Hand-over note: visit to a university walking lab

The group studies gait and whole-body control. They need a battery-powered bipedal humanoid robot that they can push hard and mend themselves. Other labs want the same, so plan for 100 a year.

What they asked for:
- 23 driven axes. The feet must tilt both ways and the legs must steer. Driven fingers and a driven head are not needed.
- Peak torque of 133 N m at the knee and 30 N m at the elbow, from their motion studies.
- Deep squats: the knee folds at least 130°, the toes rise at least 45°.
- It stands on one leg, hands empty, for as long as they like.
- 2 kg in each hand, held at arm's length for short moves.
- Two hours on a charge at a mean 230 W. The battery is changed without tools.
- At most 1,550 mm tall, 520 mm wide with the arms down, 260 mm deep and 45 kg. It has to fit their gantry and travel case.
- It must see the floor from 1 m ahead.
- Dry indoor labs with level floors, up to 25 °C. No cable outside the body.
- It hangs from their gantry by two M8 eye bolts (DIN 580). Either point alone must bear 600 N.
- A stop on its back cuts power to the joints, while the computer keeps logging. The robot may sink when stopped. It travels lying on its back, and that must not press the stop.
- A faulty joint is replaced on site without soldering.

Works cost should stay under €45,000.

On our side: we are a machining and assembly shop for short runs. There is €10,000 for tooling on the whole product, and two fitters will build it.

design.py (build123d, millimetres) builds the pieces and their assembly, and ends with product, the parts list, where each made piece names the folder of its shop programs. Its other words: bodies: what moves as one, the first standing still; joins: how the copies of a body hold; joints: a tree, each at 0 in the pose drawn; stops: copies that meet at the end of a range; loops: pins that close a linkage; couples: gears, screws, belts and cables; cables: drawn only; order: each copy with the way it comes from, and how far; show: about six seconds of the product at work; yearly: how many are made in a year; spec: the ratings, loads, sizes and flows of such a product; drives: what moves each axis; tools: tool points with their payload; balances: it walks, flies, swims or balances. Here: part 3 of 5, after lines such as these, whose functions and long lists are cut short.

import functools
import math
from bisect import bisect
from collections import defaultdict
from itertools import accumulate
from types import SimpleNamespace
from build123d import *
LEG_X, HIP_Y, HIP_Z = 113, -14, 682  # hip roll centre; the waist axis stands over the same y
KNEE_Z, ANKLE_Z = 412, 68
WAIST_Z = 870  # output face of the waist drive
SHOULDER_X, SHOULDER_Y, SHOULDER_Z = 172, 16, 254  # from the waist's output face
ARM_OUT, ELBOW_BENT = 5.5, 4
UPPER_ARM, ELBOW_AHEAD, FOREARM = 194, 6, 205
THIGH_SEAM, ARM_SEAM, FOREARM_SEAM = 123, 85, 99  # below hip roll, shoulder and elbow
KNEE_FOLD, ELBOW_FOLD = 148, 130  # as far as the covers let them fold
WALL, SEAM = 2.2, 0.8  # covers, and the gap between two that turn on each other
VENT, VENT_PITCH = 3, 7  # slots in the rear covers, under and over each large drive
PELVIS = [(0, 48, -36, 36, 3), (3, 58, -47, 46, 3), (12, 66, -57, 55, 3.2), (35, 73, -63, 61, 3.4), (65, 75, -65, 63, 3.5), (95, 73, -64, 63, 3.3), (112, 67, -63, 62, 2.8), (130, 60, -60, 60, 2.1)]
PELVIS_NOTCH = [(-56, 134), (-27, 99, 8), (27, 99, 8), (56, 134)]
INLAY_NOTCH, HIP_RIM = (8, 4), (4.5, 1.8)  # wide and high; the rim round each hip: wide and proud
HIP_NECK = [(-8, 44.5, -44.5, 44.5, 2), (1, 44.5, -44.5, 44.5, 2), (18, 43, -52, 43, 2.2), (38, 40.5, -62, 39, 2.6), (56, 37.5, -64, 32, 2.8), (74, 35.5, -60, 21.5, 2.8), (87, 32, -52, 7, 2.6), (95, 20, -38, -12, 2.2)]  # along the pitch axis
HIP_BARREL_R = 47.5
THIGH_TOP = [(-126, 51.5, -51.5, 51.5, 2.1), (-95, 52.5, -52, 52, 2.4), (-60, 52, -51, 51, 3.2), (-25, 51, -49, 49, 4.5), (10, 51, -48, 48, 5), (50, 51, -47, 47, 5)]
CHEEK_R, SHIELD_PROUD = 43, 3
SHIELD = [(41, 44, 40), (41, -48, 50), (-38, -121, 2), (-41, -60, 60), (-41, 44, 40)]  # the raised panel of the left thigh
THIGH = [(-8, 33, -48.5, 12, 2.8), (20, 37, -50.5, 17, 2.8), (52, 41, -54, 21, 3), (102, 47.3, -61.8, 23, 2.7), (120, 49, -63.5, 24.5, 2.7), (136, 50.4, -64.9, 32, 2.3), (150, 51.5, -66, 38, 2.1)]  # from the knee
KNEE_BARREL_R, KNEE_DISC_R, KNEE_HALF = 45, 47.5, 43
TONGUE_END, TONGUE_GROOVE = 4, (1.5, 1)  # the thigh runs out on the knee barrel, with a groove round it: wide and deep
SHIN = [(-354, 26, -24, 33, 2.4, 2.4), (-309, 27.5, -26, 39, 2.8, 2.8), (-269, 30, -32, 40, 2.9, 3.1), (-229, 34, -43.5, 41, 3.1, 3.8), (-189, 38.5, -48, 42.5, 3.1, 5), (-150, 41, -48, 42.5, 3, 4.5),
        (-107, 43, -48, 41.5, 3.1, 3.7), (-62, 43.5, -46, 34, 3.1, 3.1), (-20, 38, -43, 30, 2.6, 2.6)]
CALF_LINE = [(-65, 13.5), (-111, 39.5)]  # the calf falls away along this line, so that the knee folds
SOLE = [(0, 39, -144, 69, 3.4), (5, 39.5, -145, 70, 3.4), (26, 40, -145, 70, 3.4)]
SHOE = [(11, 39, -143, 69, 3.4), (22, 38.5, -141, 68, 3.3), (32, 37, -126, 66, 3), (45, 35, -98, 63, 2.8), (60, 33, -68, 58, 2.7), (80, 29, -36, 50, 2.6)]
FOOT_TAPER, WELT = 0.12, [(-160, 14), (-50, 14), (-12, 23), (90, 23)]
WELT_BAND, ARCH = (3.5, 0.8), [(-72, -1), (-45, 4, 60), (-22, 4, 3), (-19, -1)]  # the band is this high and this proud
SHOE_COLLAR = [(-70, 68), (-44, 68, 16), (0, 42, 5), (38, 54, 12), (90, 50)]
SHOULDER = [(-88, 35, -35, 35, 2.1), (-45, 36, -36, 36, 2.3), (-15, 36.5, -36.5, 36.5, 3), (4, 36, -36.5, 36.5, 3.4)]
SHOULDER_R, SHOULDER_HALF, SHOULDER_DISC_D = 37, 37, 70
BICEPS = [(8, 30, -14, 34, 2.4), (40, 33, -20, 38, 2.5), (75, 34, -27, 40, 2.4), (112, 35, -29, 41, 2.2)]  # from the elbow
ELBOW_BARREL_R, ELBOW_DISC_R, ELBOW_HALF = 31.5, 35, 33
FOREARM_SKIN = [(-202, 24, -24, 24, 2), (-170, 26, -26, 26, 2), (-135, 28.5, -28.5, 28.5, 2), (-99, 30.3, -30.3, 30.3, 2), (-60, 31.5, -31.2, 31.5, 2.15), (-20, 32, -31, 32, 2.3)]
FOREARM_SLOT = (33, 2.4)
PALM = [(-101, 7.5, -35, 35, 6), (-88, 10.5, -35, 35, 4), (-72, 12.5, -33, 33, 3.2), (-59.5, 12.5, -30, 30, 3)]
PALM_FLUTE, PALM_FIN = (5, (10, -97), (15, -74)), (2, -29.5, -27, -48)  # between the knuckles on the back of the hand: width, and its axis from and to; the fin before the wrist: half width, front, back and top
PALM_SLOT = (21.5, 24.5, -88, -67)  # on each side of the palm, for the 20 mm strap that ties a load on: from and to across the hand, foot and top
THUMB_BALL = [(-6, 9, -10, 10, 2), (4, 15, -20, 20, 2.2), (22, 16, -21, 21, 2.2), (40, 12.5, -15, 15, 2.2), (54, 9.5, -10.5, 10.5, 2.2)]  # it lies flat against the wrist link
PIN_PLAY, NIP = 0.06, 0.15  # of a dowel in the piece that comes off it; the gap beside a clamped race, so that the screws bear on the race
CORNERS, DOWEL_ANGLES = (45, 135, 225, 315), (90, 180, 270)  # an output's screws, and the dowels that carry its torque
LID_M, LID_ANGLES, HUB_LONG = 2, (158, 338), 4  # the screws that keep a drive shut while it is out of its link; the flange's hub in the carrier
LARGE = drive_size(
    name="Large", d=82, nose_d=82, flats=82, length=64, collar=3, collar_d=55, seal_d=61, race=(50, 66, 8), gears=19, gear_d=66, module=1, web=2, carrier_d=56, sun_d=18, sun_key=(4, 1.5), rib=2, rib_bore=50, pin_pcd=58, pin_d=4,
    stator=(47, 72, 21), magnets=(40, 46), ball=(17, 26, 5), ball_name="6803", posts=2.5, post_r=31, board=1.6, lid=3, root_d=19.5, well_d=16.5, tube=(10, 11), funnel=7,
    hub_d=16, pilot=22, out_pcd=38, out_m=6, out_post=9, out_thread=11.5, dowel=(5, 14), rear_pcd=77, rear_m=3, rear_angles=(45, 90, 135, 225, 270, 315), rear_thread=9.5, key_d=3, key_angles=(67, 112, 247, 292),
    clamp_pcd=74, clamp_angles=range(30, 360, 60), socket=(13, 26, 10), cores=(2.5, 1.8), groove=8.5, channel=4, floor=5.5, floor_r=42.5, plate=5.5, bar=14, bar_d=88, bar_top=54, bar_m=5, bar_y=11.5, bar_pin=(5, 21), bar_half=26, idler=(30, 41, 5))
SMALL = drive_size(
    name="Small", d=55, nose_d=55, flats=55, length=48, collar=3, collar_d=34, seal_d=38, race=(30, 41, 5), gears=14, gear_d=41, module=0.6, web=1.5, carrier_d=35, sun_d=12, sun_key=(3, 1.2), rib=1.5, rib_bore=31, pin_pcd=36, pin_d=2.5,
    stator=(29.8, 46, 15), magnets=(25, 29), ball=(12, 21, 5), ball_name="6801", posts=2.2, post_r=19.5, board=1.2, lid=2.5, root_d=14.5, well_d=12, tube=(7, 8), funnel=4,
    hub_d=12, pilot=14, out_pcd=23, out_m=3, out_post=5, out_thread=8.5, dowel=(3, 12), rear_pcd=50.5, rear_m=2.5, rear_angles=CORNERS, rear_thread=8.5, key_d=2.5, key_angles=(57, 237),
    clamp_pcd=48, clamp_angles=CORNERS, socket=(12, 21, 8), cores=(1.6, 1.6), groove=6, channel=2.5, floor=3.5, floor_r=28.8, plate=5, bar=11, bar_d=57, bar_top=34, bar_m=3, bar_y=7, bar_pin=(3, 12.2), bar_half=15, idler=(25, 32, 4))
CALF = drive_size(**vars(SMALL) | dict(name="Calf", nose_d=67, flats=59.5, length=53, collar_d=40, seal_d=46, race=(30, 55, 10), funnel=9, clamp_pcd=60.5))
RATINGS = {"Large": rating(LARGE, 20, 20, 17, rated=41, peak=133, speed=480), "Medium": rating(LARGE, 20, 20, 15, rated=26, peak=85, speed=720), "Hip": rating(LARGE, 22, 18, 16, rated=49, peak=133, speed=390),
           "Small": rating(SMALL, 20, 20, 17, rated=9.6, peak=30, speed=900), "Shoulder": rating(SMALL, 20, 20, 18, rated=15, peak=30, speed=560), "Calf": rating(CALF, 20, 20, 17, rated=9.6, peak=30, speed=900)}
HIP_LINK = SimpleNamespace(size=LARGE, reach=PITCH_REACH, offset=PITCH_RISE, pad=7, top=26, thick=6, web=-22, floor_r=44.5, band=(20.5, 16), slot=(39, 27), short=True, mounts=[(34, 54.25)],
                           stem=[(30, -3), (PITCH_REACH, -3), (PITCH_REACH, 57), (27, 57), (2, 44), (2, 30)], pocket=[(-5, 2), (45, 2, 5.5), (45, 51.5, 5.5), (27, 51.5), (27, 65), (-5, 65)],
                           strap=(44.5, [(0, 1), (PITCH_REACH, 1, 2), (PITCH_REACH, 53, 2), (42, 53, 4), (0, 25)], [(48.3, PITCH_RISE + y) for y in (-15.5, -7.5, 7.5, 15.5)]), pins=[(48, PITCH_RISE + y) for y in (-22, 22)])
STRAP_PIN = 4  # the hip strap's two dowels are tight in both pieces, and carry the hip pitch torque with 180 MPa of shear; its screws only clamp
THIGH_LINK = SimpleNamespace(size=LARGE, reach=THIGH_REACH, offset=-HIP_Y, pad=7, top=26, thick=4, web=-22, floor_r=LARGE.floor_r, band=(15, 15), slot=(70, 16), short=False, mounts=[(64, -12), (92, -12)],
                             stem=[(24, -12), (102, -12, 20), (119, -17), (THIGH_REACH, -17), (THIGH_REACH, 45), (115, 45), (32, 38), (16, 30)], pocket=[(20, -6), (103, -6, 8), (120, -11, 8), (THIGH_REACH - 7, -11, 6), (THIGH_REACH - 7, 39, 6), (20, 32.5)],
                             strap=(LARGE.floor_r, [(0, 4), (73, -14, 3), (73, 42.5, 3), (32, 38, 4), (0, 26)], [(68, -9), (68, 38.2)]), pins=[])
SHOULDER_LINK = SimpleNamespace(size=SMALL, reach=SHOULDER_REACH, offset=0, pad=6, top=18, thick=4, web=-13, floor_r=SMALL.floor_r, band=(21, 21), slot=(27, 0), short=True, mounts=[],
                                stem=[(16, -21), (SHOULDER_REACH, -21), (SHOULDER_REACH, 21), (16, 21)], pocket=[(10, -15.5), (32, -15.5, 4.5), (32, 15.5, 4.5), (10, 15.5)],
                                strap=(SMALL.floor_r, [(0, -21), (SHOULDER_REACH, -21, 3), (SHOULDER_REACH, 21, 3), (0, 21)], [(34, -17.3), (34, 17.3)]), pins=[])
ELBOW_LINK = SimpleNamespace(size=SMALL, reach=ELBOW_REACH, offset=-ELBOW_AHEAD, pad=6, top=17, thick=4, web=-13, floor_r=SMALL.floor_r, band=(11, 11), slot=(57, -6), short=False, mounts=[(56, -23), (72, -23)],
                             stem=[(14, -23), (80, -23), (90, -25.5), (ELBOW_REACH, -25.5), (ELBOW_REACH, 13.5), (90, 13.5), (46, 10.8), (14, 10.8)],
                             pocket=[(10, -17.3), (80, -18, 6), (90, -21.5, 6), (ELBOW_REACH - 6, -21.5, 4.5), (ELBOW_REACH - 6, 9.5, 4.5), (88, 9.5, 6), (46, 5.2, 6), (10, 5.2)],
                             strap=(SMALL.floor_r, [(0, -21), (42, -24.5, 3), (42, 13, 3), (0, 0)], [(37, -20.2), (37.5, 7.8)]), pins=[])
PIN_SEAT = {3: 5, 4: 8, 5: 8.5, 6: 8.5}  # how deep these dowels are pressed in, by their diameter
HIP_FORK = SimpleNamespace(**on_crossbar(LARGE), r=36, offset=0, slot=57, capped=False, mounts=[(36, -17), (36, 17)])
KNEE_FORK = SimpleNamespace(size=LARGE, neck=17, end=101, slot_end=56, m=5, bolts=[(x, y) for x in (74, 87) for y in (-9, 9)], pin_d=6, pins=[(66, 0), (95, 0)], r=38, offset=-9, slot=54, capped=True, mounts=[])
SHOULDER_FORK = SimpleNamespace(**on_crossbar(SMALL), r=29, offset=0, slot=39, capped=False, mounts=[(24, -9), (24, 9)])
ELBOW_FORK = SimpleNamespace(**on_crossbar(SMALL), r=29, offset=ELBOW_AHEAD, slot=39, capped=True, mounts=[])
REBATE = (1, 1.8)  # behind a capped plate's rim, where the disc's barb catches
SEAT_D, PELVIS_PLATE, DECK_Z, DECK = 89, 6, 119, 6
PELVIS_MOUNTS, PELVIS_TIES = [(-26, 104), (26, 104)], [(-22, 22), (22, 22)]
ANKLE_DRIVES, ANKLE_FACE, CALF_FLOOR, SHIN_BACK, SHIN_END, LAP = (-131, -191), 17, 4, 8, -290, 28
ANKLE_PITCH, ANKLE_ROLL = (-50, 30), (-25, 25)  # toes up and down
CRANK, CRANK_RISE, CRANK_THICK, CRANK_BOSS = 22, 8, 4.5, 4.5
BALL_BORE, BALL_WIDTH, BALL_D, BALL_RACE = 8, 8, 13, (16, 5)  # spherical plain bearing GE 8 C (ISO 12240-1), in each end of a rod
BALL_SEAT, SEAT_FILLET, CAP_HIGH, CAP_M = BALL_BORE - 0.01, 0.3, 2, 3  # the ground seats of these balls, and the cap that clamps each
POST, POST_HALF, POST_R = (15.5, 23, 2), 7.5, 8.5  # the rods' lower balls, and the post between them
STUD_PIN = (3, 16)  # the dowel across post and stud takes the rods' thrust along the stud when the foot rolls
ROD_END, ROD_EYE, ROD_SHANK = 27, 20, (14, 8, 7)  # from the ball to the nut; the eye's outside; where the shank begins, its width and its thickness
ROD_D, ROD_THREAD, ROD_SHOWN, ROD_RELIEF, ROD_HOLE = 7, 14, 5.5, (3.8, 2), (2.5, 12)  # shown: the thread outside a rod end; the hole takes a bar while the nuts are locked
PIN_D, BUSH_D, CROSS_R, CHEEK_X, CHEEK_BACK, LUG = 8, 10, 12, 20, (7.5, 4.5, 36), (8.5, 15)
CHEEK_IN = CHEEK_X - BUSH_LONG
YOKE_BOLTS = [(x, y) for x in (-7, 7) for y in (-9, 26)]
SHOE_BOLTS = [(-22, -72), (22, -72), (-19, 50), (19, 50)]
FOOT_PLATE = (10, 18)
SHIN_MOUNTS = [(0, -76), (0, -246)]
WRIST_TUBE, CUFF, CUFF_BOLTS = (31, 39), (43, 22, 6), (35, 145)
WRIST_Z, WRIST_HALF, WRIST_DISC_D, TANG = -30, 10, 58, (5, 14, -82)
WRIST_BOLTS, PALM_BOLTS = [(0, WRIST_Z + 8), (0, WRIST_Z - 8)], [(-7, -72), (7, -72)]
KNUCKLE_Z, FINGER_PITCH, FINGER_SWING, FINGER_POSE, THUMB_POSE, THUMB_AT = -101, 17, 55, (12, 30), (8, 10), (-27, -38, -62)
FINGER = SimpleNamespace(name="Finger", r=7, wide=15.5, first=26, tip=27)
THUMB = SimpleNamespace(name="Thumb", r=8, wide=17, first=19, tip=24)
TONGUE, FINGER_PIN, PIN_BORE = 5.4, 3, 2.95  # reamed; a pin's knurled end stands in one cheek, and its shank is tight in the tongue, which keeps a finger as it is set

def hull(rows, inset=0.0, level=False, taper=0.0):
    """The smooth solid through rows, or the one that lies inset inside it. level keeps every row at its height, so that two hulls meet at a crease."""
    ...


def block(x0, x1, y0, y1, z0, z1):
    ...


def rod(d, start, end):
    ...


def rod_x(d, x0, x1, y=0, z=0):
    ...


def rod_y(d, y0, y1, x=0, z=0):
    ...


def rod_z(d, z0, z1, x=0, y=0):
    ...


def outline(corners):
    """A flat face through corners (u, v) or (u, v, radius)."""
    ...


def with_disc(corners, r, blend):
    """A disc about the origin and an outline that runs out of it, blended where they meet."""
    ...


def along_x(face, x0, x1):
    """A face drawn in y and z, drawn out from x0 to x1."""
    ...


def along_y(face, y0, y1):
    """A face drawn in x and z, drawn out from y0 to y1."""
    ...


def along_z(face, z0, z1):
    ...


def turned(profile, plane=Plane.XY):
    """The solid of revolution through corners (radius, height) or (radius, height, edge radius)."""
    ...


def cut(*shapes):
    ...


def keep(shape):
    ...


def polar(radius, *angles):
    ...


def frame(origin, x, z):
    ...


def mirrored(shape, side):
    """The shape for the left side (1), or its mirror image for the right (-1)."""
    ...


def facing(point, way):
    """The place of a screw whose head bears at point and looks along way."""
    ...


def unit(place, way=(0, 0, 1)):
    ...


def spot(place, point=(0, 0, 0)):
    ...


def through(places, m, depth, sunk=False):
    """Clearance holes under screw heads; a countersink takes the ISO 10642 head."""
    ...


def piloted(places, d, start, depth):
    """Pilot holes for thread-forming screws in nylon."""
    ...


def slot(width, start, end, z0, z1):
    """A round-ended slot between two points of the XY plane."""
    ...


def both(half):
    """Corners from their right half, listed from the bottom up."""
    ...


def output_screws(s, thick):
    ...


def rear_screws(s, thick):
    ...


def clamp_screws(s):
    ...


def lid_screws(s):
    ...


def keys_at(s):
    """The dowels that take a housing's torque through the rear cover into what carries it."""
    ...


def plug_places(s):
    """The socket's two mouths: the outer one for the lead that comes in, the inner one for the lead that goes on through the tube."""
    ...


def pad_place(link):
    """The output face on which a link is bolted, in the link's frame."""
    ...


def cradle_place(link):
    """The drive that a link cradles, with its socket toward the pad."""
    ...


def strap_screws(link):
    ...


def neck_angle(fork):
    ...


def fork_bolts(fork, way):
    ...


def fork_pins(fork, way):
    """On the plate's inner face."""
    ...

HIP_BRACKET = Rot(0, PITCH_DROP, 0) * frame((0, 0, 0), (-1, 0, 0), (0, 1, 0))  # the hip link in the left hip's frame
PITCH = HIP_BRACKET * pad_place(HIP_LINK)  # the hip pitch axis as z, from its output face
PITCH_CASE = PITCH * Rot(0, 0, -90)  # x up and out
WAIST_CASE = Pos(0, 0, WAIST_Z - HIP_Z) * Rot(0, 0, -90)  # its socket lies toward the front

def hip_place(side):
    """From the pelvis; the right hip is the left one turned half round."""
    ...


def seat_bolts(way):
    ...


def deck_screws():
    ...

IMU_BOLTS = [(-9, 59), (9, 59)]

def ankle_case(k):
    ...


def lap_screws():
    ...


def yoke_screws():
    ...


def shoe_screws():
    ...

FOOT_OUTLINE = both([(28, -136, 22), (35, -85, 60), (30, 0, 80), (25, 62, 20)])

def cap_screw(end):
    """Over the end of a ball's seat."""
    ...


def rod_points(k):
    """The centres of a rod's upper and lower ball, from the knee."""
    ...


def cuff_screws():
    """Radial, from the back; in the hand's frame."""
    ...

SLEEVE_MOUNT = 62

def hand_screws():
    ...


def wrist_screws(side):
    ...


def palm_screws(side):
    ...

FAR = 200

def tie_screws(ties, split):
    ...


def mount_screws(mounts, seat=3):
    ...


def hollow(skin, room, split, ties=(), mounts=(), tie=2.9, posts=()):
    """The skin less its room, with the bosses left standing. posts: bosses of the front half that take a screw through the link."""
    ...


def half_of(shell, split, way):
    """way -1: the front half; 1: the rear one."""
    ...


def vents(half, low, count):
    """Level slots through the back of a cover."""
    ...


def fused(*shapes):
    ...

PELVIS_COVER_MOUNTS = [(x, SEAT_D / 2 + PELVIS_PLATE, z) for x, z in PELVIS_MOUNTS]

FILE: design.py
@functools.cache
def pelvis_shell():
    room = hull([(WALL, 46, -34, 34, 3), (4.6, 56.5, -45.5, 44.5, 3), *[(z, half - WALL, front + WALL, back - WALL, n) for z, half, front, back, n in PELVIS[2:-1]], (131, 57.5, -57.7, 57.7, 2.1)])
    wide, proud = HIP_RIM
    rims = [hull(PELVIS[2:], -proud, True) & hip_place(side) * PITCH * rod_z(SEAT_D + 2 + 2 * wide, -45 - wide, 0) for side in (1, -1)]
    with BuildPart() as part:
        add(hollow(fused(hull(PELVIS), *rims), room, 0, PELVIS_TIES, PELVIS_COVER_MOUNTS))
        cut(*vents(18, 31, 3), *vents(24, 76, 3))
        for side in (1, -1):  # the hips' openings
            cut(*[hip_place(side) * PITCH * shape for shape in (rod_z(SEAT_D + 2, -45, 1), turned([(0, 0), (SEAT_D / 2 + 2, 0), (56, 16), (56, 80), (0, 80)]))])
    return part.part


def make_pelvis_front():
    with BuildPart() as part:
        add(half_of(pelvis_shell(), 0, -1))
        cut(along_y(outline(PELVIS_NOTCH), -FAR, -20))
    return part.part


def make_pelvis_rear():
    return half_of(pelvis_shell(), 0, 1)


def make_pelvis_inlay():
    """The silver panel that is bonded into the notch under the waist ring."""
    with BuildPart() as part:
        add(half_of(pelvis_shell(), -20, -1))
        keep(along_y(outline(PELVIS_NOTCH), -FAR, -20))
        cut(along_y(outline(both([(INLAY_NOTCH[0] / 2, PELVIS[-1][0] - INLAY_NOTCH[1], 1.5), (INLAY_NOTCH[0] / 2, FAR)])), -FAR, -20))
    return part.part


# hip fairing and upper thigh, from the left hip's roll centre
NECK_PLACE = PITCH * Rot(0, 0, 180)
HIP_TIES = [tuple(spot(NECK_PLACE, (0, p, s))[::2]) for p, s in ((37.5, 16), (26, 50))]


def hip_mounts(side):
    """The link's rear face is its top on the left, and its stepped underside on the right."""
    x, _, z = spot(HIP_BRACKET, (*HIP_LINK.mounts[0], 0))
    return [(x, HIP_LINK.top + (side < 0), z)]


def cheek_outline(grow):
    r = CHEEK_R + grow
    return outline(both([(r + 14, -THIGH_SEAM - 9), (r + 14, -76), (r, -14, 60), (r, r, r - 0.5)]))


@functools.cache
def hip_shell(side):
    half, neck = LARGE.half - 0.3, PITCH * block(-FAR, FAR, -FAR, FAR, 0.3, FAR)
    skin = fused(NECK_PLACE * hull(HIP_NECK), rod_y(2 * HIP_BARREL_R, -half, half)) & neck
    room = fused(NECK_PLACE * hull(HIP_NECK[:-1], WALL), rod_y(2 * (HIP_BARREL_R - WALL), -half - 1, half + 1))
    sweep = [Rot(0, a, 0) * along_y(cheek_outline(1), way * half, way * FAR) for a in (30, -45, -120) for way in (-1, 1)]
    with BuildPart() as part:
        add(hollow(skin, room, 0, HIP_TIES, hip_mounts(side), 2.2))
        for shape in sweep:
            cut(shape)
        cut(*[Rot(0, a, 0) * block(-VENT / 2, VENT / 2, 6, 24, 0, HIP_BARREL_R + 1) for a in (*range(50, 91, 10), *range(160, 201, 10))])
    return mirrored(part.part, side)


def make_hip_fairing(side, way):
    return half_of(hip_shell(side), 0, way)


THIGH_TOP_TIES = [(-46, -100), (46, -100)]
THIGH_TOP_MOUNTS = [(y, LARGE.half + LARGE.plate, -x) for x, y in HIP_FORK.mounts]


@functools.cache
def thigh_top_shell():
    half = LARGE.half + 0.3
    shield = hull(THIGH_TOP, -SHIELD_PROUD, True) & along_y(outline(SHIELD), -FAR, -25)
    skin = fused(hull(THIGH_TOP), shield) & along_y(cheek_outline(0), -FAR, FAR)
    room = hull(THIGH_TOP, WALL, True) & along_y(cheek_outline(-WALL), -FAR, FAR)
    with BuildPart() as part:
        add(hollow(skin, room, 0, THIGH_TOP_TIES, THIGH_TOP_MOUNTS, 2.2))
        cut(block(-FAR, FAR, -FAR, FAR, -FAR, SEAM / 2 - THIGH_SEAM), *vents(20, -113, 6))
        cut(along_x(outline(both([(half, -44, 16), (half, FAR)])), -FAR, 0), along_x(outline(both([(half, -62, 24), (half, FAR)])), 0, FAR))  # the silver hip shows in these
    return part.part


def make_upper_thigh(side, way):
    return half_of(mirrored(thigh_top_shell(), side), 0, way)


# thigh and shin, from the knee
THIGH_TIES = [(34, 79), (38, 125), (-42, 130)]
THIGH_MOUNTS = [(0, -y, x) for x, y in THIGH_LINK.mounts]


@functools.cache
def thigh_shell():
    half, r = LARGE.half - 0.4, KNEE_BARREL_R
    tongue = lambda inset: along_y(outline(both([(23.5 - inset, TONGUE_END + inset, 28 - inset), (70, 96), (70, FAR)])), -FAR, FAR)
    barrel = turned([(0, -half), (r + 1.5, -half), (r + 1.5, 3.5 - half), (r, 4.5 - half), (r, half - 4.5), (r + 1.5, half - 3.5), (r + 1.5, half), (0, half)], Plane.YZ)
    groove = (tongue(-TONGUE_GROOVE[0]) & block(5 - half, half - 5, -FAR, 0, -FAR, FAR)).cut(tongue(0.3), rod_x(2 * (r - TONGUE_GROOVE[1]), -FAR, FAR))
    with BuildPart() as part:
        add(hollow(fused(hull(THIGH) & tongue(0), barrel - groove), fused(hull(THIGH, WALL, True) & tongue(WALL), rod_x(2 * (r - WALL), -half - 1, half + 1)), 0, THIGH_TIES, THIGH_MOUNTS))
        cut(*[rod_x(2 * KNEE_DISC_R + 2, way * half, way * FAR) for way in (-1, 1)], block(-FAR, FAR, -FAR, FAR, HIP_Z - THIGH_SEAM - KNEE_Z - SEAM / 2, FAR))
        cut(*vents(22, -24, 7), *vents(22, 104, 4))
    return part.part


def make_thigh(way):
    return half_of(thigh_shell(), 0, way)


SHIN_TIES = [(-36.6, -150), (36.6, -150), (-28.2, -238), (28.2, -238)]
SHIN_COVER_MOUNTS = [(x, SHIN_BACK, z) for x, z in SHIN_MOUNTS]


@functools.cache
def shin_shell():
    (z0, y0), (z1, y1) = CALF_LINE
    calf = lambda inset: Plane((0, y0, z0), x_dir=(1, 0, 0), z_dir=(0, z0 - z1, y1 - y0)).offset(-inset) * block(-FAR, FAR, -FAR, FAR, 0, FAR)
    ankle = ANKLE_Z - KNEE_Z
    plates = LARGE.half + LARGE.plate + 0.3
    with BuildPart() as part:
        add(hollow(hull(SHIN) - calf(0), hull(SHIN, WALL, True) - calf(WALL), 0, SHIN_TIES, SHIN_COVER_MOUNTS, 2.2))
        cut(along_y(outline([(-60, -54), (-38, -52, 14), (-20, -25, 30), (20, -25, 30), (38, -52, 14), (60, -54), (60, 0), (-60, 0)]), -FAR, FAR), block(-FAR, FAR, -1, FAR, z0 + 4, 0))
        cut(rod_x(2 * KNEE_BARREL_R + 4, -FAR, FAR), block(-plates, plates, KNEE_FORK.offset - KNEE_FORK.neck - 0.3, KNEE_FORK.offset + KNEE_FORK.neck + 0.3, -KNEE_FORK.end - 0.5, 0))
        cut(along_x(outline([(-13, ankle - 20), (-13, ankle + 4), (-9, ankle - 6, 6), (8, ankle - 6, 6), (12, ankle + 28, 30), (18, ankle + 56, 14), (60, ankle + 72), (60, ankle - 20)]), -FAR, FAR))
        cut(along_y(outline(both([(24, ankle - 20), (20, ankle + 30, 19)])), -FAR, -8))  # the arch over the instep
    return part.part


def make_shin(way):
    """The seam steps back above the ankle, so that the cheeks belong to the front half."""
    step = ANKLE_Z - KNEE_Z + 76
    with BuildPart() as part:
        add(shin_shell())
        keep(along_x(outline([(0, FAR), (0, step), (18, step - 18), (32, step - 30), (32, -600), (way * FAR, -600), (way * FAR, FAR)]), -FAR, FAR))
    return part.part


def make_joint_disc(fork, r, half, way):
    """Snaps over a fork plate; z = 0 is the plate's inner face. way as for the plate."""
    top, lip, y = half - fork.size.half, fork.r + 0.2, way * fork.offset
    roof = fork.size.plate + 0.2
    with BuildPart() as part:
        add(turned([(0, top), (r - 9, top), (r - 8.5, top - 0.6), (r - 5, top - 0.6, 3), (r, top - 4.2, 2), (r, 0.2), (r - 1.6, 0.2), (r - 1.6, 2.6), (lip + 2.3, 4), (lip + 1.3, 4), (lip + 1.3, 0.2), (lip, 0.2), (lip, roof), (0, roof)]))
        barb = turned([(lip, 0.2), (lip - 0.7, 1.2), (lip - 0.7, REBATE[1] - 0.1), (lip + 0.5, REBATE[1] - 0.1), (lip + 0.5, 0.2)])
        add(barb & block(-50, 8, -50, 50, 0, top))
        cut(block(0, FAR, y - fork.neck - 4, y + fork.neck + 4, 0, roof))
    return part.part


# foot, from the floor under the ankle
def above(line):
    return along_x(outline([*line, (line[-1][0], FAR), (line[0][0], FAR)]), -FAR, FAR)


def make_shoe():
    room = hull([(z - WALL * (z > 20), half - WALL, front + WALL, back - WALL, n) for z, half, front, back, n in SHOE], taper=FOOT_TAPER)
    with BuildPart() as part:
        add([hull(SHOE, taper=FOOT_TAPER), hull(SHOE, -WELT_BAND[1], True, FOOT_TAPER) - above([(y, z + WELT_BAND[0]) for y, z in WELT])])
        cut(room.cut(*[rod_z(8.5, FOOT_PLATE[1], FAR, *p) for p in SHOE_BOLTS]))
        keep(above([(y, z + 0.1) for y, z in WELT]))
        add([rod_z(8.5, FOOT_PLATE[1], WELT[-1][1] + 1, *p) for p in SHOE_BOLTS])
        cut(above(SHOE_COLLAR), *piloted(shoe_screws(), 2.9, 4, 10.5))
    return part.part


def make_sole():
    with BuildPart() as part:
        add(hull(SOLE, taper=FOOT_TAPER))
        cut(above(WELT), along_z(outline(FOOT_OUTLINE), FOOT_PLATE[0], 30), along_x(outline(ARCH), -FAR, FAR))
        cut(*[slot(12, (-x, y), (x, y), 0, FOOT_PLATE[0]) for x, y in YOKE_BOLTS if x > 0], *[rod_z(7, 0, FOOT_PLATE[0], *p) for p in SHOE_BOLTS])  # ways in to the foot's screws
    return part.part


# shoulder, from its roll centre; upper arm and forearm, from the elbow
SHOULDER_TIES = [(-31, -68), (31, -68)]
SHOULDER_MOUNTS = [(y, SMALL.half + SMALL.plate, -x) for x, y in SHOULDER_FORK.mounts]


@functools.cache
def shoulder_shell():
    r, half, disc, gap = SHOULDER_R, SHOULDER_HALF, SHOULDER_DISC_D / 2, SMALL.half + 0.5
    end = [(r, half - 3), (disc, half), (disc, half + 2.5, 1.5), (disc - 3, half + 2.5), (disc - 3.5, half + 3), (0, half + 3)]
    barrel = turned([(u, -v, *edge) for u, v, *edge in end[::-1]] + end, Plane.XZ)
    room = fused(hull(SHOULDER, WALL, True), rod_y(2 * (r - WALL - 1), WALL - half - 1, half - WALL + 1))
    with BuildPart() as part:
        add(hollow(fused(hull(SHOULDER), barrel), room, 0, SHOULDER_TIES, SHOULDER_MOUNTS, 2.2))
        cut(block(-FAR, FAR, -FAR, FAR, -FAR, SEAM / 2 - ARM_SEAM))
        cut(along_x(outline(both([(gap, -48, 14), (gap, FAR)])), -FAR, 0), along_x(outline(both([(gap, -24, 24), (gap, FAR)])), 0, FAR))  # the slot in which the arm lifts; it runs right over the top
    return part.part


def make_shoulder_cover(side, way):
    return half_of(mirrored(shoulder_shell(), side), 0, way)


def make_shoulder_barrel():
    """Slides over the shoulder link's strap and floor, with its ends against the stem, and shows in the shoulder cover's slot."""
    s, stem = SMALL, SHOULDER_LINK.band[0] + 0.25
    with BuildPart() as part:
        add(rod_z(2 * s.bar_top - 3, 0.4 - s.half, s.half - 0.4))
        cut(along_z(with_disc([(0, -stem), (FAR, -stem), (FAR, stem), (0, stem)], s.floor_r + 0.25, 5.5), -FAR, FAR), block(22.5, FAR, -FAR, FAR, -FAR, FAR))
    return part.part


BICEPS_TIES, BICEPS_SPLIT = [(24.5, 58), (24.5, 92)], 2
BICEPS_MOUNTS = [(0, -y, x) for x, y in ELBOW_LINK.mounts]


@functools.cache
def biceps_shell():
    half, r = SMALL.half - 0.4, ELBOW_BARREL_R
    barrel = turned([(0, -half), (r + 1, -half), (r + 1, 2 - half), (r, 3 - half), (r, half - 3), (r + 1, half - 2), (r + 1, half), (0, half)], Plane.YZ)
    with BuildPart() as part:
        add(hollow(fused(hull(BICEPS), barrel), fused(hull(BICEPS, WALL, True), rod_x(2 * (r - WALL), -half - 1, half + 1)), BICEPS_SPLIT, BICEPS_TIES, BICEPS_MOUNTS, 2.2))
        cut(*[rod_x(2 * ELBOW_DISC_R + 2, way * half, way * FAR) for way in (-1, 1)], block(-FAR, FAR, -FAR, FAR, UPPER_ARM - ARM_SEAM - SEAM / 2, FAR))
        cut(along_y(outline(both([(23.5, 20), (23.5, 53.3, 9)])), -FAR, -7) - rod_x(2 * r + 0.2, -FAR, FAR))
    return part.part


def make_upper_arm(way):
    return half_of(biceps_shell(), BICEPS_SPLIT, way)


SLEEVE_SCREW = facing((0, SMALL.bar_d / 2 + 1.8, -SMALL.bar_mid), (0, 1, 0))


def make_forearm_sleeve():
    half, fork = SMALL.half + SMALL.plate, ELBOW_FORK
    cheek = lambda x, y, z: Pos(0, 0, z) * outline(both([(x, -y, 3), (x, y, 3)])).outer_wire()
    tabs = Solid.make_loft([cheek(half - 4, fork.neck - 5, 8 - FOREARM_SEAM), cheek(half + 1.8, fork.neck + 2, -fork.end - 2), cheek(half + 1.8, fork.neck + 2, -20)], ruled=True)
    with BuildPart() as part:
        add([hull(FOREARM_SKIN), tabs])
        cut(hull(FOREARM_SKIN, WALL, True) - SLEEVE_SCREW * rod_z(9, -1.8, 5), block(-half - 0.3, half + 0.3, -fork.neck - 0.3, fork.neck + 0.3, -fork.end - 0.3, 0))
        keep(along_x(outline([(-50, SEAM / 2 - FOREARM_SEAM), (50, SEAM / 2 - FOREARM_SEAM), (50, -27), (12, -27), (-20, -39), (-50, -42)]), -FAR, FAR))
        cut(along_y(outline(both([(FOREARM_SLOT[0] / 2, -FAR), (FOREARM_SLOT[0] / 2, FOREARM_SLOT[1] - FOREARM_SEAM - SEAM / 2, 1)])), -FAR, 0))
        cut(rod_x(2 * ELBOW_DISC_R + 1.6, -FAR, FAR, -ELBOW_AHEAD), *through([SLEEVE_SCREW], 3, 2), SLEEVE_SCREW * rod_z(6.2, 0, 5))
    return part.part


WRIST_MOUNT = [(0, WRIST_TUBE[1] / 2, SLEEVE_MOUNT - FOREARM)]


def make_wrist_sleeve():
    with BuildPart() as part:
        add(hollow(hull(FOREARM_SKIN), hull(FOREARM_SKIN, WALL, True), 0, mounts=WRIST_MOUNT))
        keep(block(-FAR, FAR, -FAR, FAR, 5 - FOREARM, -FOREARM_SEAM - SEAM / 2))
        cut(along_y(outline(both([(17, -FAR - 20), (17, CUFF[1] - FOREARM, 7)])), -FAR, 0), *[Pos(0, 0, -FOREARM) * p * rod_z(6.4, -1, 9) for p in cuff_screws()])
    return part.part


# hand, drawn as the left one: its back looks along +x. A finger hangs from its pin, which lies along y, and curls toward -x.
def sector(r, start, end, half):
    return along_y(outline([(0, 0), *polar(r, *(start + (end - start) * k / 4 for k in range(5)))]), -half, half)

def knuckle(f, place):
    """The cuts that make a clevis round a pin: the slot, the room in which the stop tooth swings, and the pin's hole."""
    half = TONGUE / 2 + 0.3
    return [place * shape for shape in (rod_y(2 * f.r - 1.4, -half, half), block(-f.r - 5, f.r + 5, -half, half, -f.r - 1, 3), sector(f.r + 1, 100 - FINGER_SWING, 130, half), rod_y(PIN_BORE, -f.wide / 2 - 1, f.wide / 2 + 1))]


def finger_section(f, z0, z1):
    return along_z(outline(both([(f.r, -f.wide / 2, 4.5), (f.r, f.wide / 2, 4.5)])), z0, z1)


def finger_root(f):
    """Rounds a segment's top off its parent's cheeks, and gives it the tongue with the stop tooth."""
    cut(rod_y(2 * f.r + 0.6, -f.wide, f.wide))
    add([rod_y(2 * f.r - 2, -TONGUE / 2, TONGUE / 2), block(2 - f.r, f.r - 2, -TONGUE / 2, TONGUE / 2, -f.r - 1, 0), sector(f.r + 0.6, 100, 130, TONGUE / 2)])
    cut(rod_y(PIN_BORE, -f.wide, f.wide))


def make_finger_segment(f):
    with BuildPart() as part:
        add(finger_section(f, -f.first - f.r, -0.8 * f.r))
        keep(fused(block(-f.r, f.r, -f.wide, f.wide, -f.first, 0), rod_y(2 * f.r - 0.02, -f.wide, f.wide, 0, -f.first)))
        cut(*knuckle(f, Pos(0, 0, -f.first)))
        finger_root(f)
    return part.part


def make_finger_tip(f):
    r, w = f.r, f.wide / 2
    with BuildPart() as part:
        add(hull([(-f.tip, 0.3 * r, -0.3 * w, 0.3 * w, 2), (1.5 - f.tip, 0.6 * r, -0.6 * w, 0.6 * w, 2.1), (6 - f.tip, 0.82 * r, -0.85 * w, 0.85 * w, 2.3), (-0.8 * r, r, -w, w, 2.8)]))
        finger_root(f)
    return part.part


FINGER_YS = [(k - 1.5) * FINGER_PITCH for k in range(4)]
THUMB_PLACE = Pos(THUMB_AT) * Rot(0, 0, -90)


def make_palm(side):
    thick, wide, end = TANG
    f, (flute, *axis), (fin, front, back, top) = FINGER, PALM_FLUTE, PALM_FIN
    with BuildPart() as part:
        add([hull(PALM), along_y(outline(both([(fin, PALM[-1][0] - 2), (fin, top, 1.5)])), front, back)])
        cut(*[rod(flute, *[(x, k * FINGER_PITCH, z) for x, z in axis]) for k in (-1, 0, 1)])
        cut(block(-20, 20, -40, 40, KNUCKLE_Z - 1, KNUCKLE_Z + 5))
        add([Pos(0, y, KNUCKLE_Z) * (finger_section(f, -f.r, 9) & fused(block(-f.r, f.r, -f.wide, f.wide, 0, 9), rod_y(2 * f.r - 0.02, -f.wide, f.wide))) for y in FINGER_YS])
        cut(*[shape for y in FINGER_YS for shape in knuckle(f, Pos(0, y, KNUCKLE_Z))])
        cut(along_x(outline(both([(wide + 0.3, end - 0.5), (wide + 0.3, -63), (wide + 4.3, -59)])), -thick, thick + 0.3), *through(palm_screws(1), 3, 3), *[p * rod_z(6.2, 0, 10) for p in palm_screws(1)])
        near, far, low, high = PALM_SLOT
        cut(*[block(-20, 20, way * near, way * far, low, high) for way in (-1, 1)])
        if side < 0:
            mirror(about=Plane.YZ, mode=Mode.REPLACE)
    return part.part


def make_thumb_base(side):
    f, start = THUMB, Vector(-WRIST_HALF, 0, -18)
    with BuildPart() as part:
        add(Plane(start, x_dir=(1, 0, 0), z_dir=(0, THUMB_AT[1], THUMB_AT[2] + 8 - start.Z)).location * Rot(0, -18, 0) * hull(THUMB_BALL))
        cut(block(-WRIST_HALF, FAR, -FAR, FAR, -FAR, FAR), block(-FAR, FAR, -FAR, FAR, -FAR, THUMB_AT[2] + 8), block(-FAR, FAR, -FAR, FAR, -6, FAR))
        add(THUMB_PLACE * (finger_section(f, -f.r, 14) & fused(block(-f.r, f.r, -f.wide, f.wide, 0, 14), rod_y(2 * f.r - 0.02, -f.wide, f.wide))))
        cut(*knuckle(f, THUMB_PLACE), *through(wrist_screws(1), 2.9, 3), *[p * rod_z(6, 0, 40) for p in wrist_screws(1)])
        if side < 0:
            mirror(about=Plane.YZ, mode=Mode.REPLACE)
    return part.part


def make_wrist_disc():
    r = WRIST_DISC_D / 2
    with BuildPart() as part:
        add(turned([(0, 0), (r, 0), (r, 5, 2), (r - 4, 9, 3), (0, 9)]))
        cut(*piloted([facing((z - WRIST_Z, 0, 0), (0, 0, -1)) for _, z in WRIST_BOLTS], 2.9, 0, 7.6))
    return part.part


# ---------------------------------------------------------------- putting it together
PLACES, BODIES = defaultdict(list), defaultdict(list)
JOINS, JOINTS, COUPLES, DRIVES, LOOPS, STOPS, CABLES, TOOLS = [], [], [], [], [], [], [], []
FRAMES = {}  # of each drive: size, housing, output, their bodies, and its plugs
SIDES = {1: "left", -1: "right"}
X, Y, Z = (1, 0, 0), (0, 1, 0), (0, 0, 1)
MINUS_X, MINUS_Y, MINUS_Z = (-1, 0, 0), (0, -1, 0), (0, 0, -1)
STRAIGHT, LAST = ("straight", "straight"), ("angle", "end")  # the plugs of a drive that has room behind it, and of the last drive of a limb


def put(piece, place, body):
    """Adds a copy of a piece to a body, and gives its name."""
    PLACES[piece].append(place)
    BODIES[body].append(name := f"{piece}-{len(PLACES[piece])}")
    return name


def step(names, place=Location(), way=Z, travel=150):
    return {"put": [names] if isinstance(names, str) else names, "from": unit(place, way), "travel": travel}


def fit(piece, place, body, way=Z, travel=150):
    """Adds a copy, and gives the step that brings it in along way, in its own frame."""
    return step(put(piece, place, body), place, way, travel)


def group(name, steps, place=Location(), way=Z, travel=150):
    return [{"group": name, "steps": steps}, step("@" + name, place, way, travel)]


def grommet(kind, place, plate, body):
    """Pushes a grommet into the plate that came last."""
    pushed = fit(kind + " grommet", place, body, Z, 20)
    JOINS.append([last(kind + " grommet"), last(plate), "press"])
    return pushed


def screws(piece, base, places, body, travel=150):
    """The steps for a set of screws. Each that goes into metal is set with medium thread locker."""
    ways = defaultdict(list)
    for place in places:
        ways[tuple(unit(base * place))].append(put(piece, base * place, body))
    return [{"put": names, "from": list(way), "travel": travel} for way, names in ways.items()]


def last(piece):
    return f"{piece}-{len(PLACES[piece])}"


def hinge(name, on, moves, at, axis, swing=None, **more):
    JOINTS.append({"name": name, "type": "hinge", "on": on, "moves": moves, "at": at, "axis": list(axis), **({"range": list(swing)} if swing else {}), **more})


def drive(kind, name, case, out, on, moves, axis, swing, under=0, plugs=("angle", "angle"), **rating):
    """One joint drive: its copies, joins and joints. Gives the steps that build it; case and out are the frames of its housing and its output.
    under: the thickness of a flange under the link, through which the dowels must reach. plugs: of the lead that comes in, and of the one that goes on."""
    s, rotor = RATINGS[kind]["size"], name + " rotor"
    m, behind = s.motor, Pos(0, 0, s.motor.length - s.length)
    own = lambda piece, body, place=case: put(f"{s.name} {piece}", place, body)
    part = lambda piece, body, place=case * behind: put(f"{m.name} {piece}", place, body)
    housing, clamp, seal = (own(piece, on) for piece in ("housing", "clamp ring", "lip seal"))
    stator, cover, socket = (part(piece, on) for piece in ("stator", "rear cover", "drive socket"))
    gears = [put(f"{kind} reducer ring", case, on), put(f"{kind} reducer carrier", out, moves), put(f"{kind} reducer sun", case, rotor)]
    races, flange = [own("output bearing outer", on), own("output bearing inner", moves)], own("output flange", moves, out)
    tube, liner, out_ring = (part(piece, moves, out * behind) for piece in ("cable tube", "cable grommet", "output encoder ring"))
    hub, magnets, rotor_ring = (part(piece, rotor) for piece in ("rotor hub", "magnet ring", "rotor encoder ring"))
    balls = [[part("rotor bearing inner", on, place), part("rotor bearing outer", rotor, place)] for place in (case * Pos(0, 0, s.z_motor + k * s.ball[2]) for k in (1, 0))]
    board, leads = part("driver board", on, case * Pos(0, 0, s.z_board)), [part(plug + " plug", on, case * place) for plug, place in zip(plugs, plug_places(s))]
    dowels = [put(f"Dowel {s.dowel[0]}x{s.dowel[1] + under}", out * Pos(*p, 4.5 - s.dowel[1]), moves) for p in polar(s.out_pcd / 2, *DOWEL_ANGLES)]
    keys = [put(f"Dowel {s.key_d}x10", case * Pos(*p, s.z_lid - 5.5), on) for p in keys_at(s)]
    JOINS.extend([[stator, housing, "glue"], [races[0], housing, "press"], [races[1], flange, "press"], [tube, flange, "press"], [tube, flange, "glue"], [liner, flange, "press"], [seal, clamp, "press"], [hub, gears[2], "glue"], [magnets, hub, "glue"],
                  [rotor_ring, hub, "glue"], [out_ring, tube, "glue"], [board, stator, "solder"], [socket, board, "solder"], *[[outer, hub, "press"] for _, outer in balls], *[[inner, cover, "glue"] for inner, _ in balls],
                  *[[dowel, flange, "press"] for dowel in dowels], *[[key, cover, "press"] for key in keys], *[[plug, socket, "press"] for plug in leads], *[[gears[0], housing, "glue"]] * (s is CALF)])
    FRAMES[name] = s, case, out, on, moves, plugs
    limb, _, joint = name.partition(" ")
    # The arm lifts out of the leg's way, and a leg that rolls inward needs the other one rolled out.
    # A range is the joint's own: the controller must also keep each limb off the others
    clear = {"after": {f"{limb} shoulder roll": 110}} if joint in ("hip pitch", "hip roll") else {}
    if joint == "hip roll":
        other = "right" if limb == "left" else "left"
        clear["after"] |= {f"{other} shoulder roll": 110, f"{other} hip roll": 30}
    hinge(name, on, moves, spot(case), axis, swing, **clear)
    hinge(rotor, on, rotor, spot(case), axis)
    COUPLES.append({"follows": rotor, "drive": name, "ratio": RATINGS[kind]["ratio"], "between": [gears[2], gears[1]], "unit": True})
    # With no brake, a limb sinks when the drive rail is cut; a drive is changed as a whole
    DRIVES.append({"joint": name, "by": [stator, magnets], **{k: RATINGS[kind][k] for k in ("rated", "peak", "speed")}, "brake": False, **rating})
    front, back = lambda names: step(names, case, Z, 90), lambda names: step(names, case, MINUS_Z, 90)
    # The bearing is pressed onto the bare flange by its inner ring, with the output face on the anvil. The set then finds the carrier's posts, and a sleeve round the collar presses the outer ring into the housing
    return [front(housing), back(stator), front(gears), *group(name + " flange set", [front(flange), back(races), back(tube), front(liner), front(dowels)], case, Z, 90), front(clamp), front(seal),
            *screws(f"Sunk M{s.rear_m}x8", case, clamp_screws(s), on, 30),
            *group(name + " rotor set", [front(hub), front(magnets), back(balls[0]), back(balls[1]), back(rotor_ring)], case, MINUS_Z, 90),
            *group(name + " board set", [back(board), back(socket)], case, MINUS_Z, 90), back(cover), *screws(f"Sunk M{LID_M}x6", case, lid_screws(s), on, 30), back(out_ring), back(keys), *map(back, leads)]


def cradled(kind, name, title, link, place, fork, distal, on, moves, axis, swing):
    """Lays a drive into the link at place, and straps it; distal is the frame of its fork."""
    s, case = link.size, place * cradle_place(link)
    steps = drive(kind, name, case, distal * Pos(0, 0, s.half) * Rot(0, 0, neck_angle(fork)), on, moves, axis, swing)
    strap = [fit(title + " strap", place, on, Z, 30), *[fit(f"Dowel {STRAP_PIN}x{link.thick + PIN_SEAT[STRAP_PIN]}", place * Pos(*p, link.top - PIN_SEAT[STRAP_PIN]), on, Z, 30) for p in link.pins]]
    JOINS.extend([pin["put"][0], last(f"{title} {piece}"), "press"] for pin in strap[1:] for piece in ("link", "strap"))
    return [*group(name + " drive", steps, case), *screws("Sunk M3x16" if s is LARGE else "Sunk M2.5x12", case, rear_screws(s, s.floor), on, 60),
            *strap, *screws(f"Sunk M3x{link.thick + 6}", place, strap_screws(link), on, 30)]


def fork_plates(title, fork, distal, on, moves, bar):
    """Closes a fork on the piece bar: the output plate, then the idler plate with its bearing. Each plate's dowels are driven in through it before its screws are tightened."""
    s = fork.size
    near, far = distal * Pos(0, 0, s.half), distal * Rot(180, 0, 0) * Pos(0, 0, s.half)
    bolts = "Sunk M5x16" if s is LARGE else "Sunk M3x12"
    pins = {way: [put(f"Dowel {fork.pin_d}x{s.plate + PIN_SEAT[fork.pin_d]:g}", face * p * Pos(0, 0, -PIN_SEAT[fork.pin_d]), moves) for p in fork_pins(fork, way)] for way, face in ((1, near), (-1, far))}
    JOINS.extend([pin, bar, "press"] for pin in pins[1] + pins[-1])
    idler, races = put(title + " idler plate", far, moves), [put(f"{s.name} idler bearing {ring}", far * Pos(0, 0, -s.proud), body) for ring, body in (("outer", moves), ("inner", on))]
    JOINS.append([races[0], idler, "glue"])  # retaining compound, since the seat is milled
    return [fit(title + " output plate", near, moves, Z, 40), *screws("Sunk M6x16" if s is LARGE else "Sunk M3x12", near * Rot(0, 0, neck_angle(fork)), output_screws(s, s.plate), moves, 40)], \
           [step(pins[1], near, Z, 30), *screws(bolts, near, fork_bolts(fork, 1), moves, 30), *group(f"{moves} idler", [step(idler, far), step(races, far, MINUS_Z, 30)], far, Z, 30),
            step(pins[-1], far, Z, 30), *screws(bolts, far, fork_bolts(fork, -1), moves, 30)]


def discs(piece, title, fork, distal, body):
    steps = []
    for way, plate in ((1, "output"), (-1, "idler")):
        steps.append(fit(piece if fork.offset == 0 else f"{piece} {plate}", distal * Rot(90 - 90 * way, 0, 0) * Pos(0, 0, fork.size.half), body, Z, 30))
        JOINS.append([steps[-1]["put"][0], last(f"{title} {plate} plate"), "snap"])
    return steps


def crossbar_place(fork, distal):
    s = fork.size
    return distal * frame((s.bar_end + s.length, fork.offset, 0), Z, X)


def crossbar(kind, name, case, out, on, moves, axis, swing, **rating):
    s = RATINGS[kind]["size"]
    return [fit(s.name + " crossbar", case, on), *group(name + " drive", drive(kind, name, case, out, on, moves, axis, swing, **rating), case),
            *screws("Sunk M3x25" if s is LARGE else "Sunk M2.5x20", case, rear_screws(s, s.bar - 1), on, 40)]


def bolted_link(piece, link, place, body, screw=None):
    pad = place * pad_place(link)
    return [step(put(piece, place, body), pad), *screws(screw or ("Button M6x16" if link.size is LARGE else "Cap M3x12"), pad, output_screws(link.size, link.pad), body, link.reach + 60)]


def halves(piece, place, body, split, ties, mounts, tie, travel=110):
    return [fit(piece + " rear", place, body, Y, travel), *screws("Cap M3x8", place, mount_screws(mounts), body, 70),
            fit(piece + " front", place, body, MINUS_Y, travel), *screws("Tapping 2.9x13" if tie == 2.9 else "Tapping 2.2x9.5", place, tie_screws(ties, split), body, 100)]


def flipped(points, side):
    return [(side * x, *rest) for x, *rest in points]


PELVIS_AT = Pos(0, HIP_Y, HIP_Z)
TORSO_AT = Pos(0, HIP_Y, WAIST_Z)
BODIES["pelvis"] = []


def build_pelvis():
    seats, at = [], PELVIS_AT
    for side, name in SIDES.items():
        case, out = at * hip_place(side) * PITCH_CASE, at * hip_place(side) * PITCH
        inner = group(f"{name} hip pitch drive", drive("Large", f"{name} hip pitch", case, out, "pelvis", f"{name} hip", [-side * v for v in unit(case)], (-154, 154), plugs=STRAIGHT), case)
        seats += group(f"{name} hip seat", [fit("Hip seat", case, "pelvis"), *inner, *screws("Sunk M3x16", case, rear_screws(LARGE, LARGE.floor), "pelvis", 40)], Location(), Y)
    bolts = lambda way: [b for side in SIDES for b in screws("Sunk M4x12", at * hip_place(side) * PITCH_CASE, [p for p in seat_bolts(1) + seat_bolts(-1) if way * (hip_place(side) * PITCH_CASE * p).position.Y > 0], "pelvis", 40)]
    case = at * WAIST_CASE
    waist = group("waist drive", drive("Medium", "waist", case, TORSO_AT * Rot(0, 0, -90), "pelvis", "torso", Z, (-155, 155), plugs=STRAIGHT))
    imu = at * frame((0, SEAT_D / 2 + PELVIS_PLATE, IMU_BOLTS[0][1]), X, Y)
    return [fit("Pelvis plate", at * Rot(0, 0, 180), "pelvis"), *seats, *bolts(-1), fit("Pelvis plate", at, "pelvis", Y), *bolts(1),
            *group("deck", [fit("Deck", at, "pelvis"), *waist, *screws("Sunk M3x16", case, rear_screws(LARGE, DECK - 1), "pelvis", 40)]), fit("Waist ring", at, "pelvis"), *screws("Cap M4x16", at, deck_screws(), "pelvis"),
            fit("Pelvis inertial sensor", imu, "pelvis"), *screws("Cap M3x6", imu, [Pos(x, 0, 2) for x, _ in IMU_BOLTS], "pelvis", 40)]


def pelvis_covers():
    at = PELVIS_AT
    rear = [fit("Pelvis cover rear", at, "pelvis", Y), *screws("Cap M3x8", at, mount_screws(PELVIS_COVER_MOUNTS), "pelvis", 60)]
    front = [fit("Pelvis cover front", at, "pelvis"), fit("Pelvis inlay", at, "pelvis", Z, 60)]
    JOINS.append([last("Pelvis inlay"), last("Pelvis cover front"), "glue"])
    return [*rear, *group("pelvis front", front, at, MINUS_Y), *screws("Tapping 2.9x13", at, tie_screws(PELVIS_TIES, 0), "pelvis")]


def build_ankle(side, knee):
    """Cross, foot, cranks and rods of one leg."""
    name, at = SIDES[side], knee * Pos(0, 0, ANKLE_Z - KNEE_Z)
    shin, cross, foot, floor = f"{name} shin", f"{name} ankle cross", f"{name} foot", knee * Pos(0, 0, -KNEE_Z)
    hinge(f"{name} ankle pitch", shin, cross, spot(at), X, ANKLE_PITCH)
    hinge(f"{name} ankle roll", cross, foot, spot(at), Y, ANKLE_ROLL)
    fork, yoke = [fit("Ankle fork", at, shin)], [fit("Foot yoke", at, foot), fit("Ball stud", at * frame((0, *POST[1:]), MINUS_Z, X), foot, Z, 50)]
    yoke.append(fit("Dowel 3x16", at * facing((0, POST[1] + POST_R - STUD_PIN[1], POST[2]), Y), foot, Z, 30))
    JOINS.extend([last(piece), last("Foot yoke"), "press"] for piece in ("Ball stud", "Dowel 3x16"))
    for way in (1, -1):
        fork.append(fit("Ankle bush", at * facing((way * CHEEK_IN, 0, 0), (way, 0, 0)), shin, MINUS_Z, 10))  # from between the cheeks
        yoke.append(fit("Ankle bush", at * facing((0, way * LUG[0], 0), (0, way, 0)), foot, MINUS_Z, 10))  # from between the lugs
        JOINS.extend([[fork[-1]["put"][0], last("Ankle fork"), "press"], [yoke[-1]["put"][0], last("Foot yoke"), "press"]])
    yoke += [fit("Ankle cross", at, cross, Z, 40), fit("Dowel 8x30", at * facing((0, LUG[1], 0), MINUS_Y), cross, Z, 50)]
    JOINS.append([last("Dowel 8x30"), last("Ankle cross"), "press"])
    fork += group(f"{name} foot yoke", yoke, at, MINUS_Z, 60)
    for way in (1, -1):
        fork.append(fit("Dowel 8x16", at * facing((way * PIN_D / 2, 0, 0), (way, 0, 0)), cross, Z, 30))
        JOINS.append([last("Dowel 8x16"), last("Ankle cross"), "press"])
    # Both calf drives work both axes: pitch through the post's 23 mm, roll through its 15.5 mm, each from a 22 mm crank. The ratings are for each axis alone.
    axes = [{"joint": f"{name} ankle {axis}", "with": f"{name} ankle {other}", "rated": rated, "peak": peak, "speed": 600} for axis, other, rated, peak in (("pitch", "roll", 19, 60), ("roll", "pitch", 12, 40))]
    steps, caps = [], []
    for k, level in enumerate(("upper", "lower")):
        case, crank, way = knee * ankle_case(k), f"{name} {level} crank", 1 - 2 * k
        out = case * Rot(0, 0, way * (90 - CRANK_RISE))
        # At full pitch and full roll together a crank stands 70 degrees from level, 17 short of dead centre. From 15 to 30 degrees toes down the controller narrows the roll to 8
        steps += [*group(f"{crank} drive", drive("Calf", crank, case, out, shin, crank, Y, None, plugs=LAST if k else ("angle", "angle"), **axes[k]), case, Z, 80),
                  *screws("Sunk M2.5x12", case, rear_screws(CALF, CALF_FLOOR), shin, 30), fit("Crank", out, crank, Z, 30), *screws("Sunk M3x12", out, output_screws(CALF, CRANK_THICK), crank, 40)]
    for k, level in enumerate(("upper", "lower")):
        crank, link, way = f"{name} {level} crank", f"{name} {level} rod", 1 - 2 * k
        upper, lower = (Vector(spot(knee, p)) for p in rod_points(k))
        down = (lower - upper).normalized()
        square = lambda v: Vector(v) - down * down.dot(Vector(v))
        # A rod's length is set by half turns of an end; each end is then stood square and locked with its nut
        top_end, low_end = frame(upper, down, square(Y)), frame(lower, -down, square(X))
        rod_place = frame(upper + down * (ROD_END + ROD_SHOWN), square(X), down)
        built = [fit(f"Ankle rod {level}", rod_place, link), *[fit("Thin nut M5", end * frame((ROD_END, 0, 0), across, X), link, MINUS_Z, 20) for end, across in ((top_end, Y), (low_end, Z))]]
        for end, ball, body in ((top_end, facing(upper, Y), crank), (low_end, facing(lower, (way, 0, 0)), foot)):
            eye = [fit("Rod end", end, link), step([put("Rod end race", end, link), put("Rod end ball", ball, body)], end, Z, 20)]
            JOINS.append([last("Rod end race"), last("Rod end"), "press"])
            built += group(f"{link} end at {body}", eye, end, MINUS_X, 30)
            caps += [fit("Ball cap", ball * Pos(0, 0, BALL_WIDTH / 2), body, Z, 20), *screws(f"Sunk M{CAP_M}x8", ball, [cap_screw(BALL_WIDTH / 2 - NIP)], body, 30)]
        fork += group(link, built, at, (way, 0, 0), 40)
        # A rod swings freely about the ball's seat; across it an end leans 29 degrees, and the lower ones need 28 at full roll
        JOINTS.append({"name": link, "type": "ball", "on": crank, "moves": link, "at": spot(top_end), "axis": unit(rod_place), "range": {"tilt": [-85, 85], "lean": [-29, 29], "turn": [-29, 29]}})
        LOOPS.append({"between": [link, foot], "at": spot(low_end), "type": "ball"})
    # The ankle comes on with its rods, whose upper balls slide onto the cranks' pins
    steps += [*group(f"{name} ankle", fork, at, Y, 60), *screws("Sunk M4x20", knee, lap_screws(), shin, 40), *caps]
    shoe = [fit("Foot plate", floor, foot), fit("Shoe", floor, foot), *screws("Tapping 2.9x13", floor, shoe_screws(), foot, 30)]
    shod = [*group(f"{name} shoe", shoe, floor, MINUS_Z, 90), *screws("Sunk M5x16", floor, yoke_screws(), foot, 30), fit("Sole", floor, foot, MINUS_Z, 30)]
    JOINS.append([last("Sole"), last("Foot plate"), "glue"])
    return steps, shod


def build_leg(side):
    name, title = SIDES[side], SIDES[side].title()
    hip, top, thigh, shin = (f"{name} {body}" for body in ("hip", "upper thigh", "thigh", "shin"))
    at, knee = PELVIS_AT * Pos(side * LEG_X, 0, 0), Pos(side * LEG_X, 0, KNEE_Z)
    hip_link, hip_fork = PELVIS_AT * hip_place(side) * HIP_BRACKET, PELVIS_AT * hip_place(side) * frame((0, 0, 0), MINUS_Z, Y)
    thigh_link, knee_fork = knee * frame((0, 0, 0), Z, X), knee * frame((0, 0, 0), MINUS_Z, X)
    upper = [*bolted_link("Hip link", HIP_LINK, hip_link, hip), *cradled("Hip", f"{name} hip roll", "Hip", HIP_LINK, hip_link, HIP_FORK, hip_fork, hip, top, (0, -side, 0), (-30, 120)),
             *halves(f"{title} hip fairing", at, hip, 0, flipped(HIP_TIES, side), flipped(hip_mounts(side), side), 2.2)]
    leg = [*crossbar("Medium", f"{name} hip yaw", crossbar_place(HIP_FORK, hip_fork), thigh_link * pad_place(THIGH_LINK), top, thigh, (0, 0, side), (-158, 158)),
           *bolted_link("Thigh link", THIGH_LINK, thigh_link, thigh), *cradled("Large", f"{name} knee", "Thigh", THIGH_LINK, thigh_link, KNEE_FORK, knee_fork, thigh, shin, X, (0, KNEE_FOLD)),
           *halves("Thigh cover", knee, thigh, 0, THIGH_TIES, THIGH_MOUNTS, 2.9)]
    ankle, shod = build_ankle(side, knee)
    bone = fit("Shin frame", knee, shin)
    plate, closing = fork_plates("Knee", KNEE_FORK, knee_fork, thigh, shin, last("Shin frame"))
    leg += [*plate, *group(shin, [bone, *ankle], knee, MINUS_X, 120), *closing,
            *halves("Shin cover", knee, shin, 0, SHIN_TIES, SHIN_COVER_MOUNTS, 2.2), *discs("Knee disc", "Knee", KNEE_FORK, knee_fork, shin), *shod]
    plate, closing = fork_plates("Hip", HIP_FORK, hip_fork, hip, top, last("Large crossbar"))
    return upper, [*plate, *group(f"{name} leg", leg, at, MINUS_Z, 250), *closing, *halves(f"{title} upper thigh", at, top, 0, THIGH_TOP_TIES, THIGH_TOP_MOUNTS, 2.2)]


def build_finger(f, name, place, parent, pin, pose):
    """Two segments; gives the steps for the finger with its middle pin."""
    first, tip = place * Rot(0, pose[0], 0), place * Rot(0, pose[0], 0) * Pos(0, 0, -f.first) * Rot(0, pose[1], 0)
    near, far = put(f.name + " segment", first, name), put(f.name + " tip", tip, name + " tip")
    middle = put("Finger pin", tip * facing((0, -7.5, 0), Y), name)
    JOINS.append([middle, near, "press"])
    for joint, on, moves, where, bent, holds, stop in ((name, parent[0], name, first, pose[0], [pin, near], [parent[1], near]), (name + " tip", name, name + " tip", tip, pose[1], [middle, far], [near, far])):
        hinge(joint, on, moves, spot(where), unit(where, Y), (-bent, FINGER_SWING - bent), holds_by=holds)
        STOPS.extend({"joint": joint, "at": end, "between": stop} for end in (-bent, FINGER_SWING - bent))
    return group(name, [step(near, first), step(far, first, MINUS_Z, 30), step(middle, tip, Y, 20)], place, MINUS_Z, 30)


def build_hand(side, at):
    name, title, hand = SIDES[side], SIDES[side].title(), f"{SIDES[side]} hand"
    turn = at * Rot(0, 0, 90 - 90 * side)
    palm_steps = [fit(f"{title} palm", at, hand)]
    pin = put("Knuckle pin", at * facing((0, -33, KNUCKLE_Z), Y), hand)
    for finger, y in zip(("index", "middle", "ring", "little"), FINGER_YS):
        palm_steps += build_finger(FINGER, f"{name} {finger} finger", turn * Pos(0, side * y, KNUCKLE_Z), (hand, last(f"{title} palm")), pin, FINGER_POSE)
    thumb_at = at * Pos(side * THUMB_AT[0], *THUMB_AT[1:]) * Rot(0, 0, -90)
    thumb_steps, thumb_pin = [fit(f"{title} thumb base", at, hand)], put("Finger pin", thumb_at * facing((0, -7.5, 0), Y), hand)
    thumb_steps += [*build_finger(THUMB, f"{name} thumb", thumb_at, (hand, last(f"{title} thumb base")), thumb_pin, THUMB_POSE), step(thumb_pin, at, (-side, 0, 0), 30)]
    JOINS.extend([[pin, last(f"{title} palm"), "press"], [thumb_pin, last(f"{title} thumb base"), "press"]])
    # The load lies on the palm or hangs from the wrist; fingers that are set by hand grip nothing
    TOOLS.append({"on": last(f"{title} palm"), "at": spot(at, (-side * 20, 0, KNUCKLE_Z + 15)), "payload_kg": 2})
    return [fit("Wrist link", at, hand), fit("Cuff", at, hand), *screws("Sunk M3x12", at, hand_screws(), hand, 40),
            *group(f"{name} palm", [*palm_steps, step(pin, at, Y, 80)], at, MINUS_Z, 60), *screws("Cap M3x10", at, palm_screws(side), hand, 60),
            fit("Wrist disc", at * frame((side * WRIST_HALF, 0, WRIST_Z), Z, (side, 0, 0)), hand, Z, 30), *group(f"{name} thumb base", thumb_steps, at, (-side, 0, 0), 60), *screws("Tapping 2.9x30", at, wrist_screws(side), hand, 70)]


def arm_places(side):
    shoulder = TORSO_AT * Pos(side * SHOULDER_X, SHOULDER_Y, SHOULDER_Z)
    arm = shoulder * Rot(0, -side * ARM_OUT, 0)
    elbow = arm * Pos(0, -ELBOW_AHEAD, -UPPER_ARM)
    turn = Rot(0, 0, 90 - 90 * side)
    return SimpleNamespace(arm=arm, elbow=elbow, forearm=elbow * Rot(-ELBOW_BENT, 0, 0) * Pos(0, ELBOW_AHEAD, 0), link=shoulder * turn * frame((0, 0, 0), MINUS_X, Y), fork=arm * turn * frame((0, 0, 0), MINUS_Z, Y),
                           elbow_link=elbow * frame((0, 0, 0), Z, X), elbow_fork=elbow * Rot(-ELBOW_BENT, 0, 0) * frame((0, 0, 0), MINUS_Z, X))
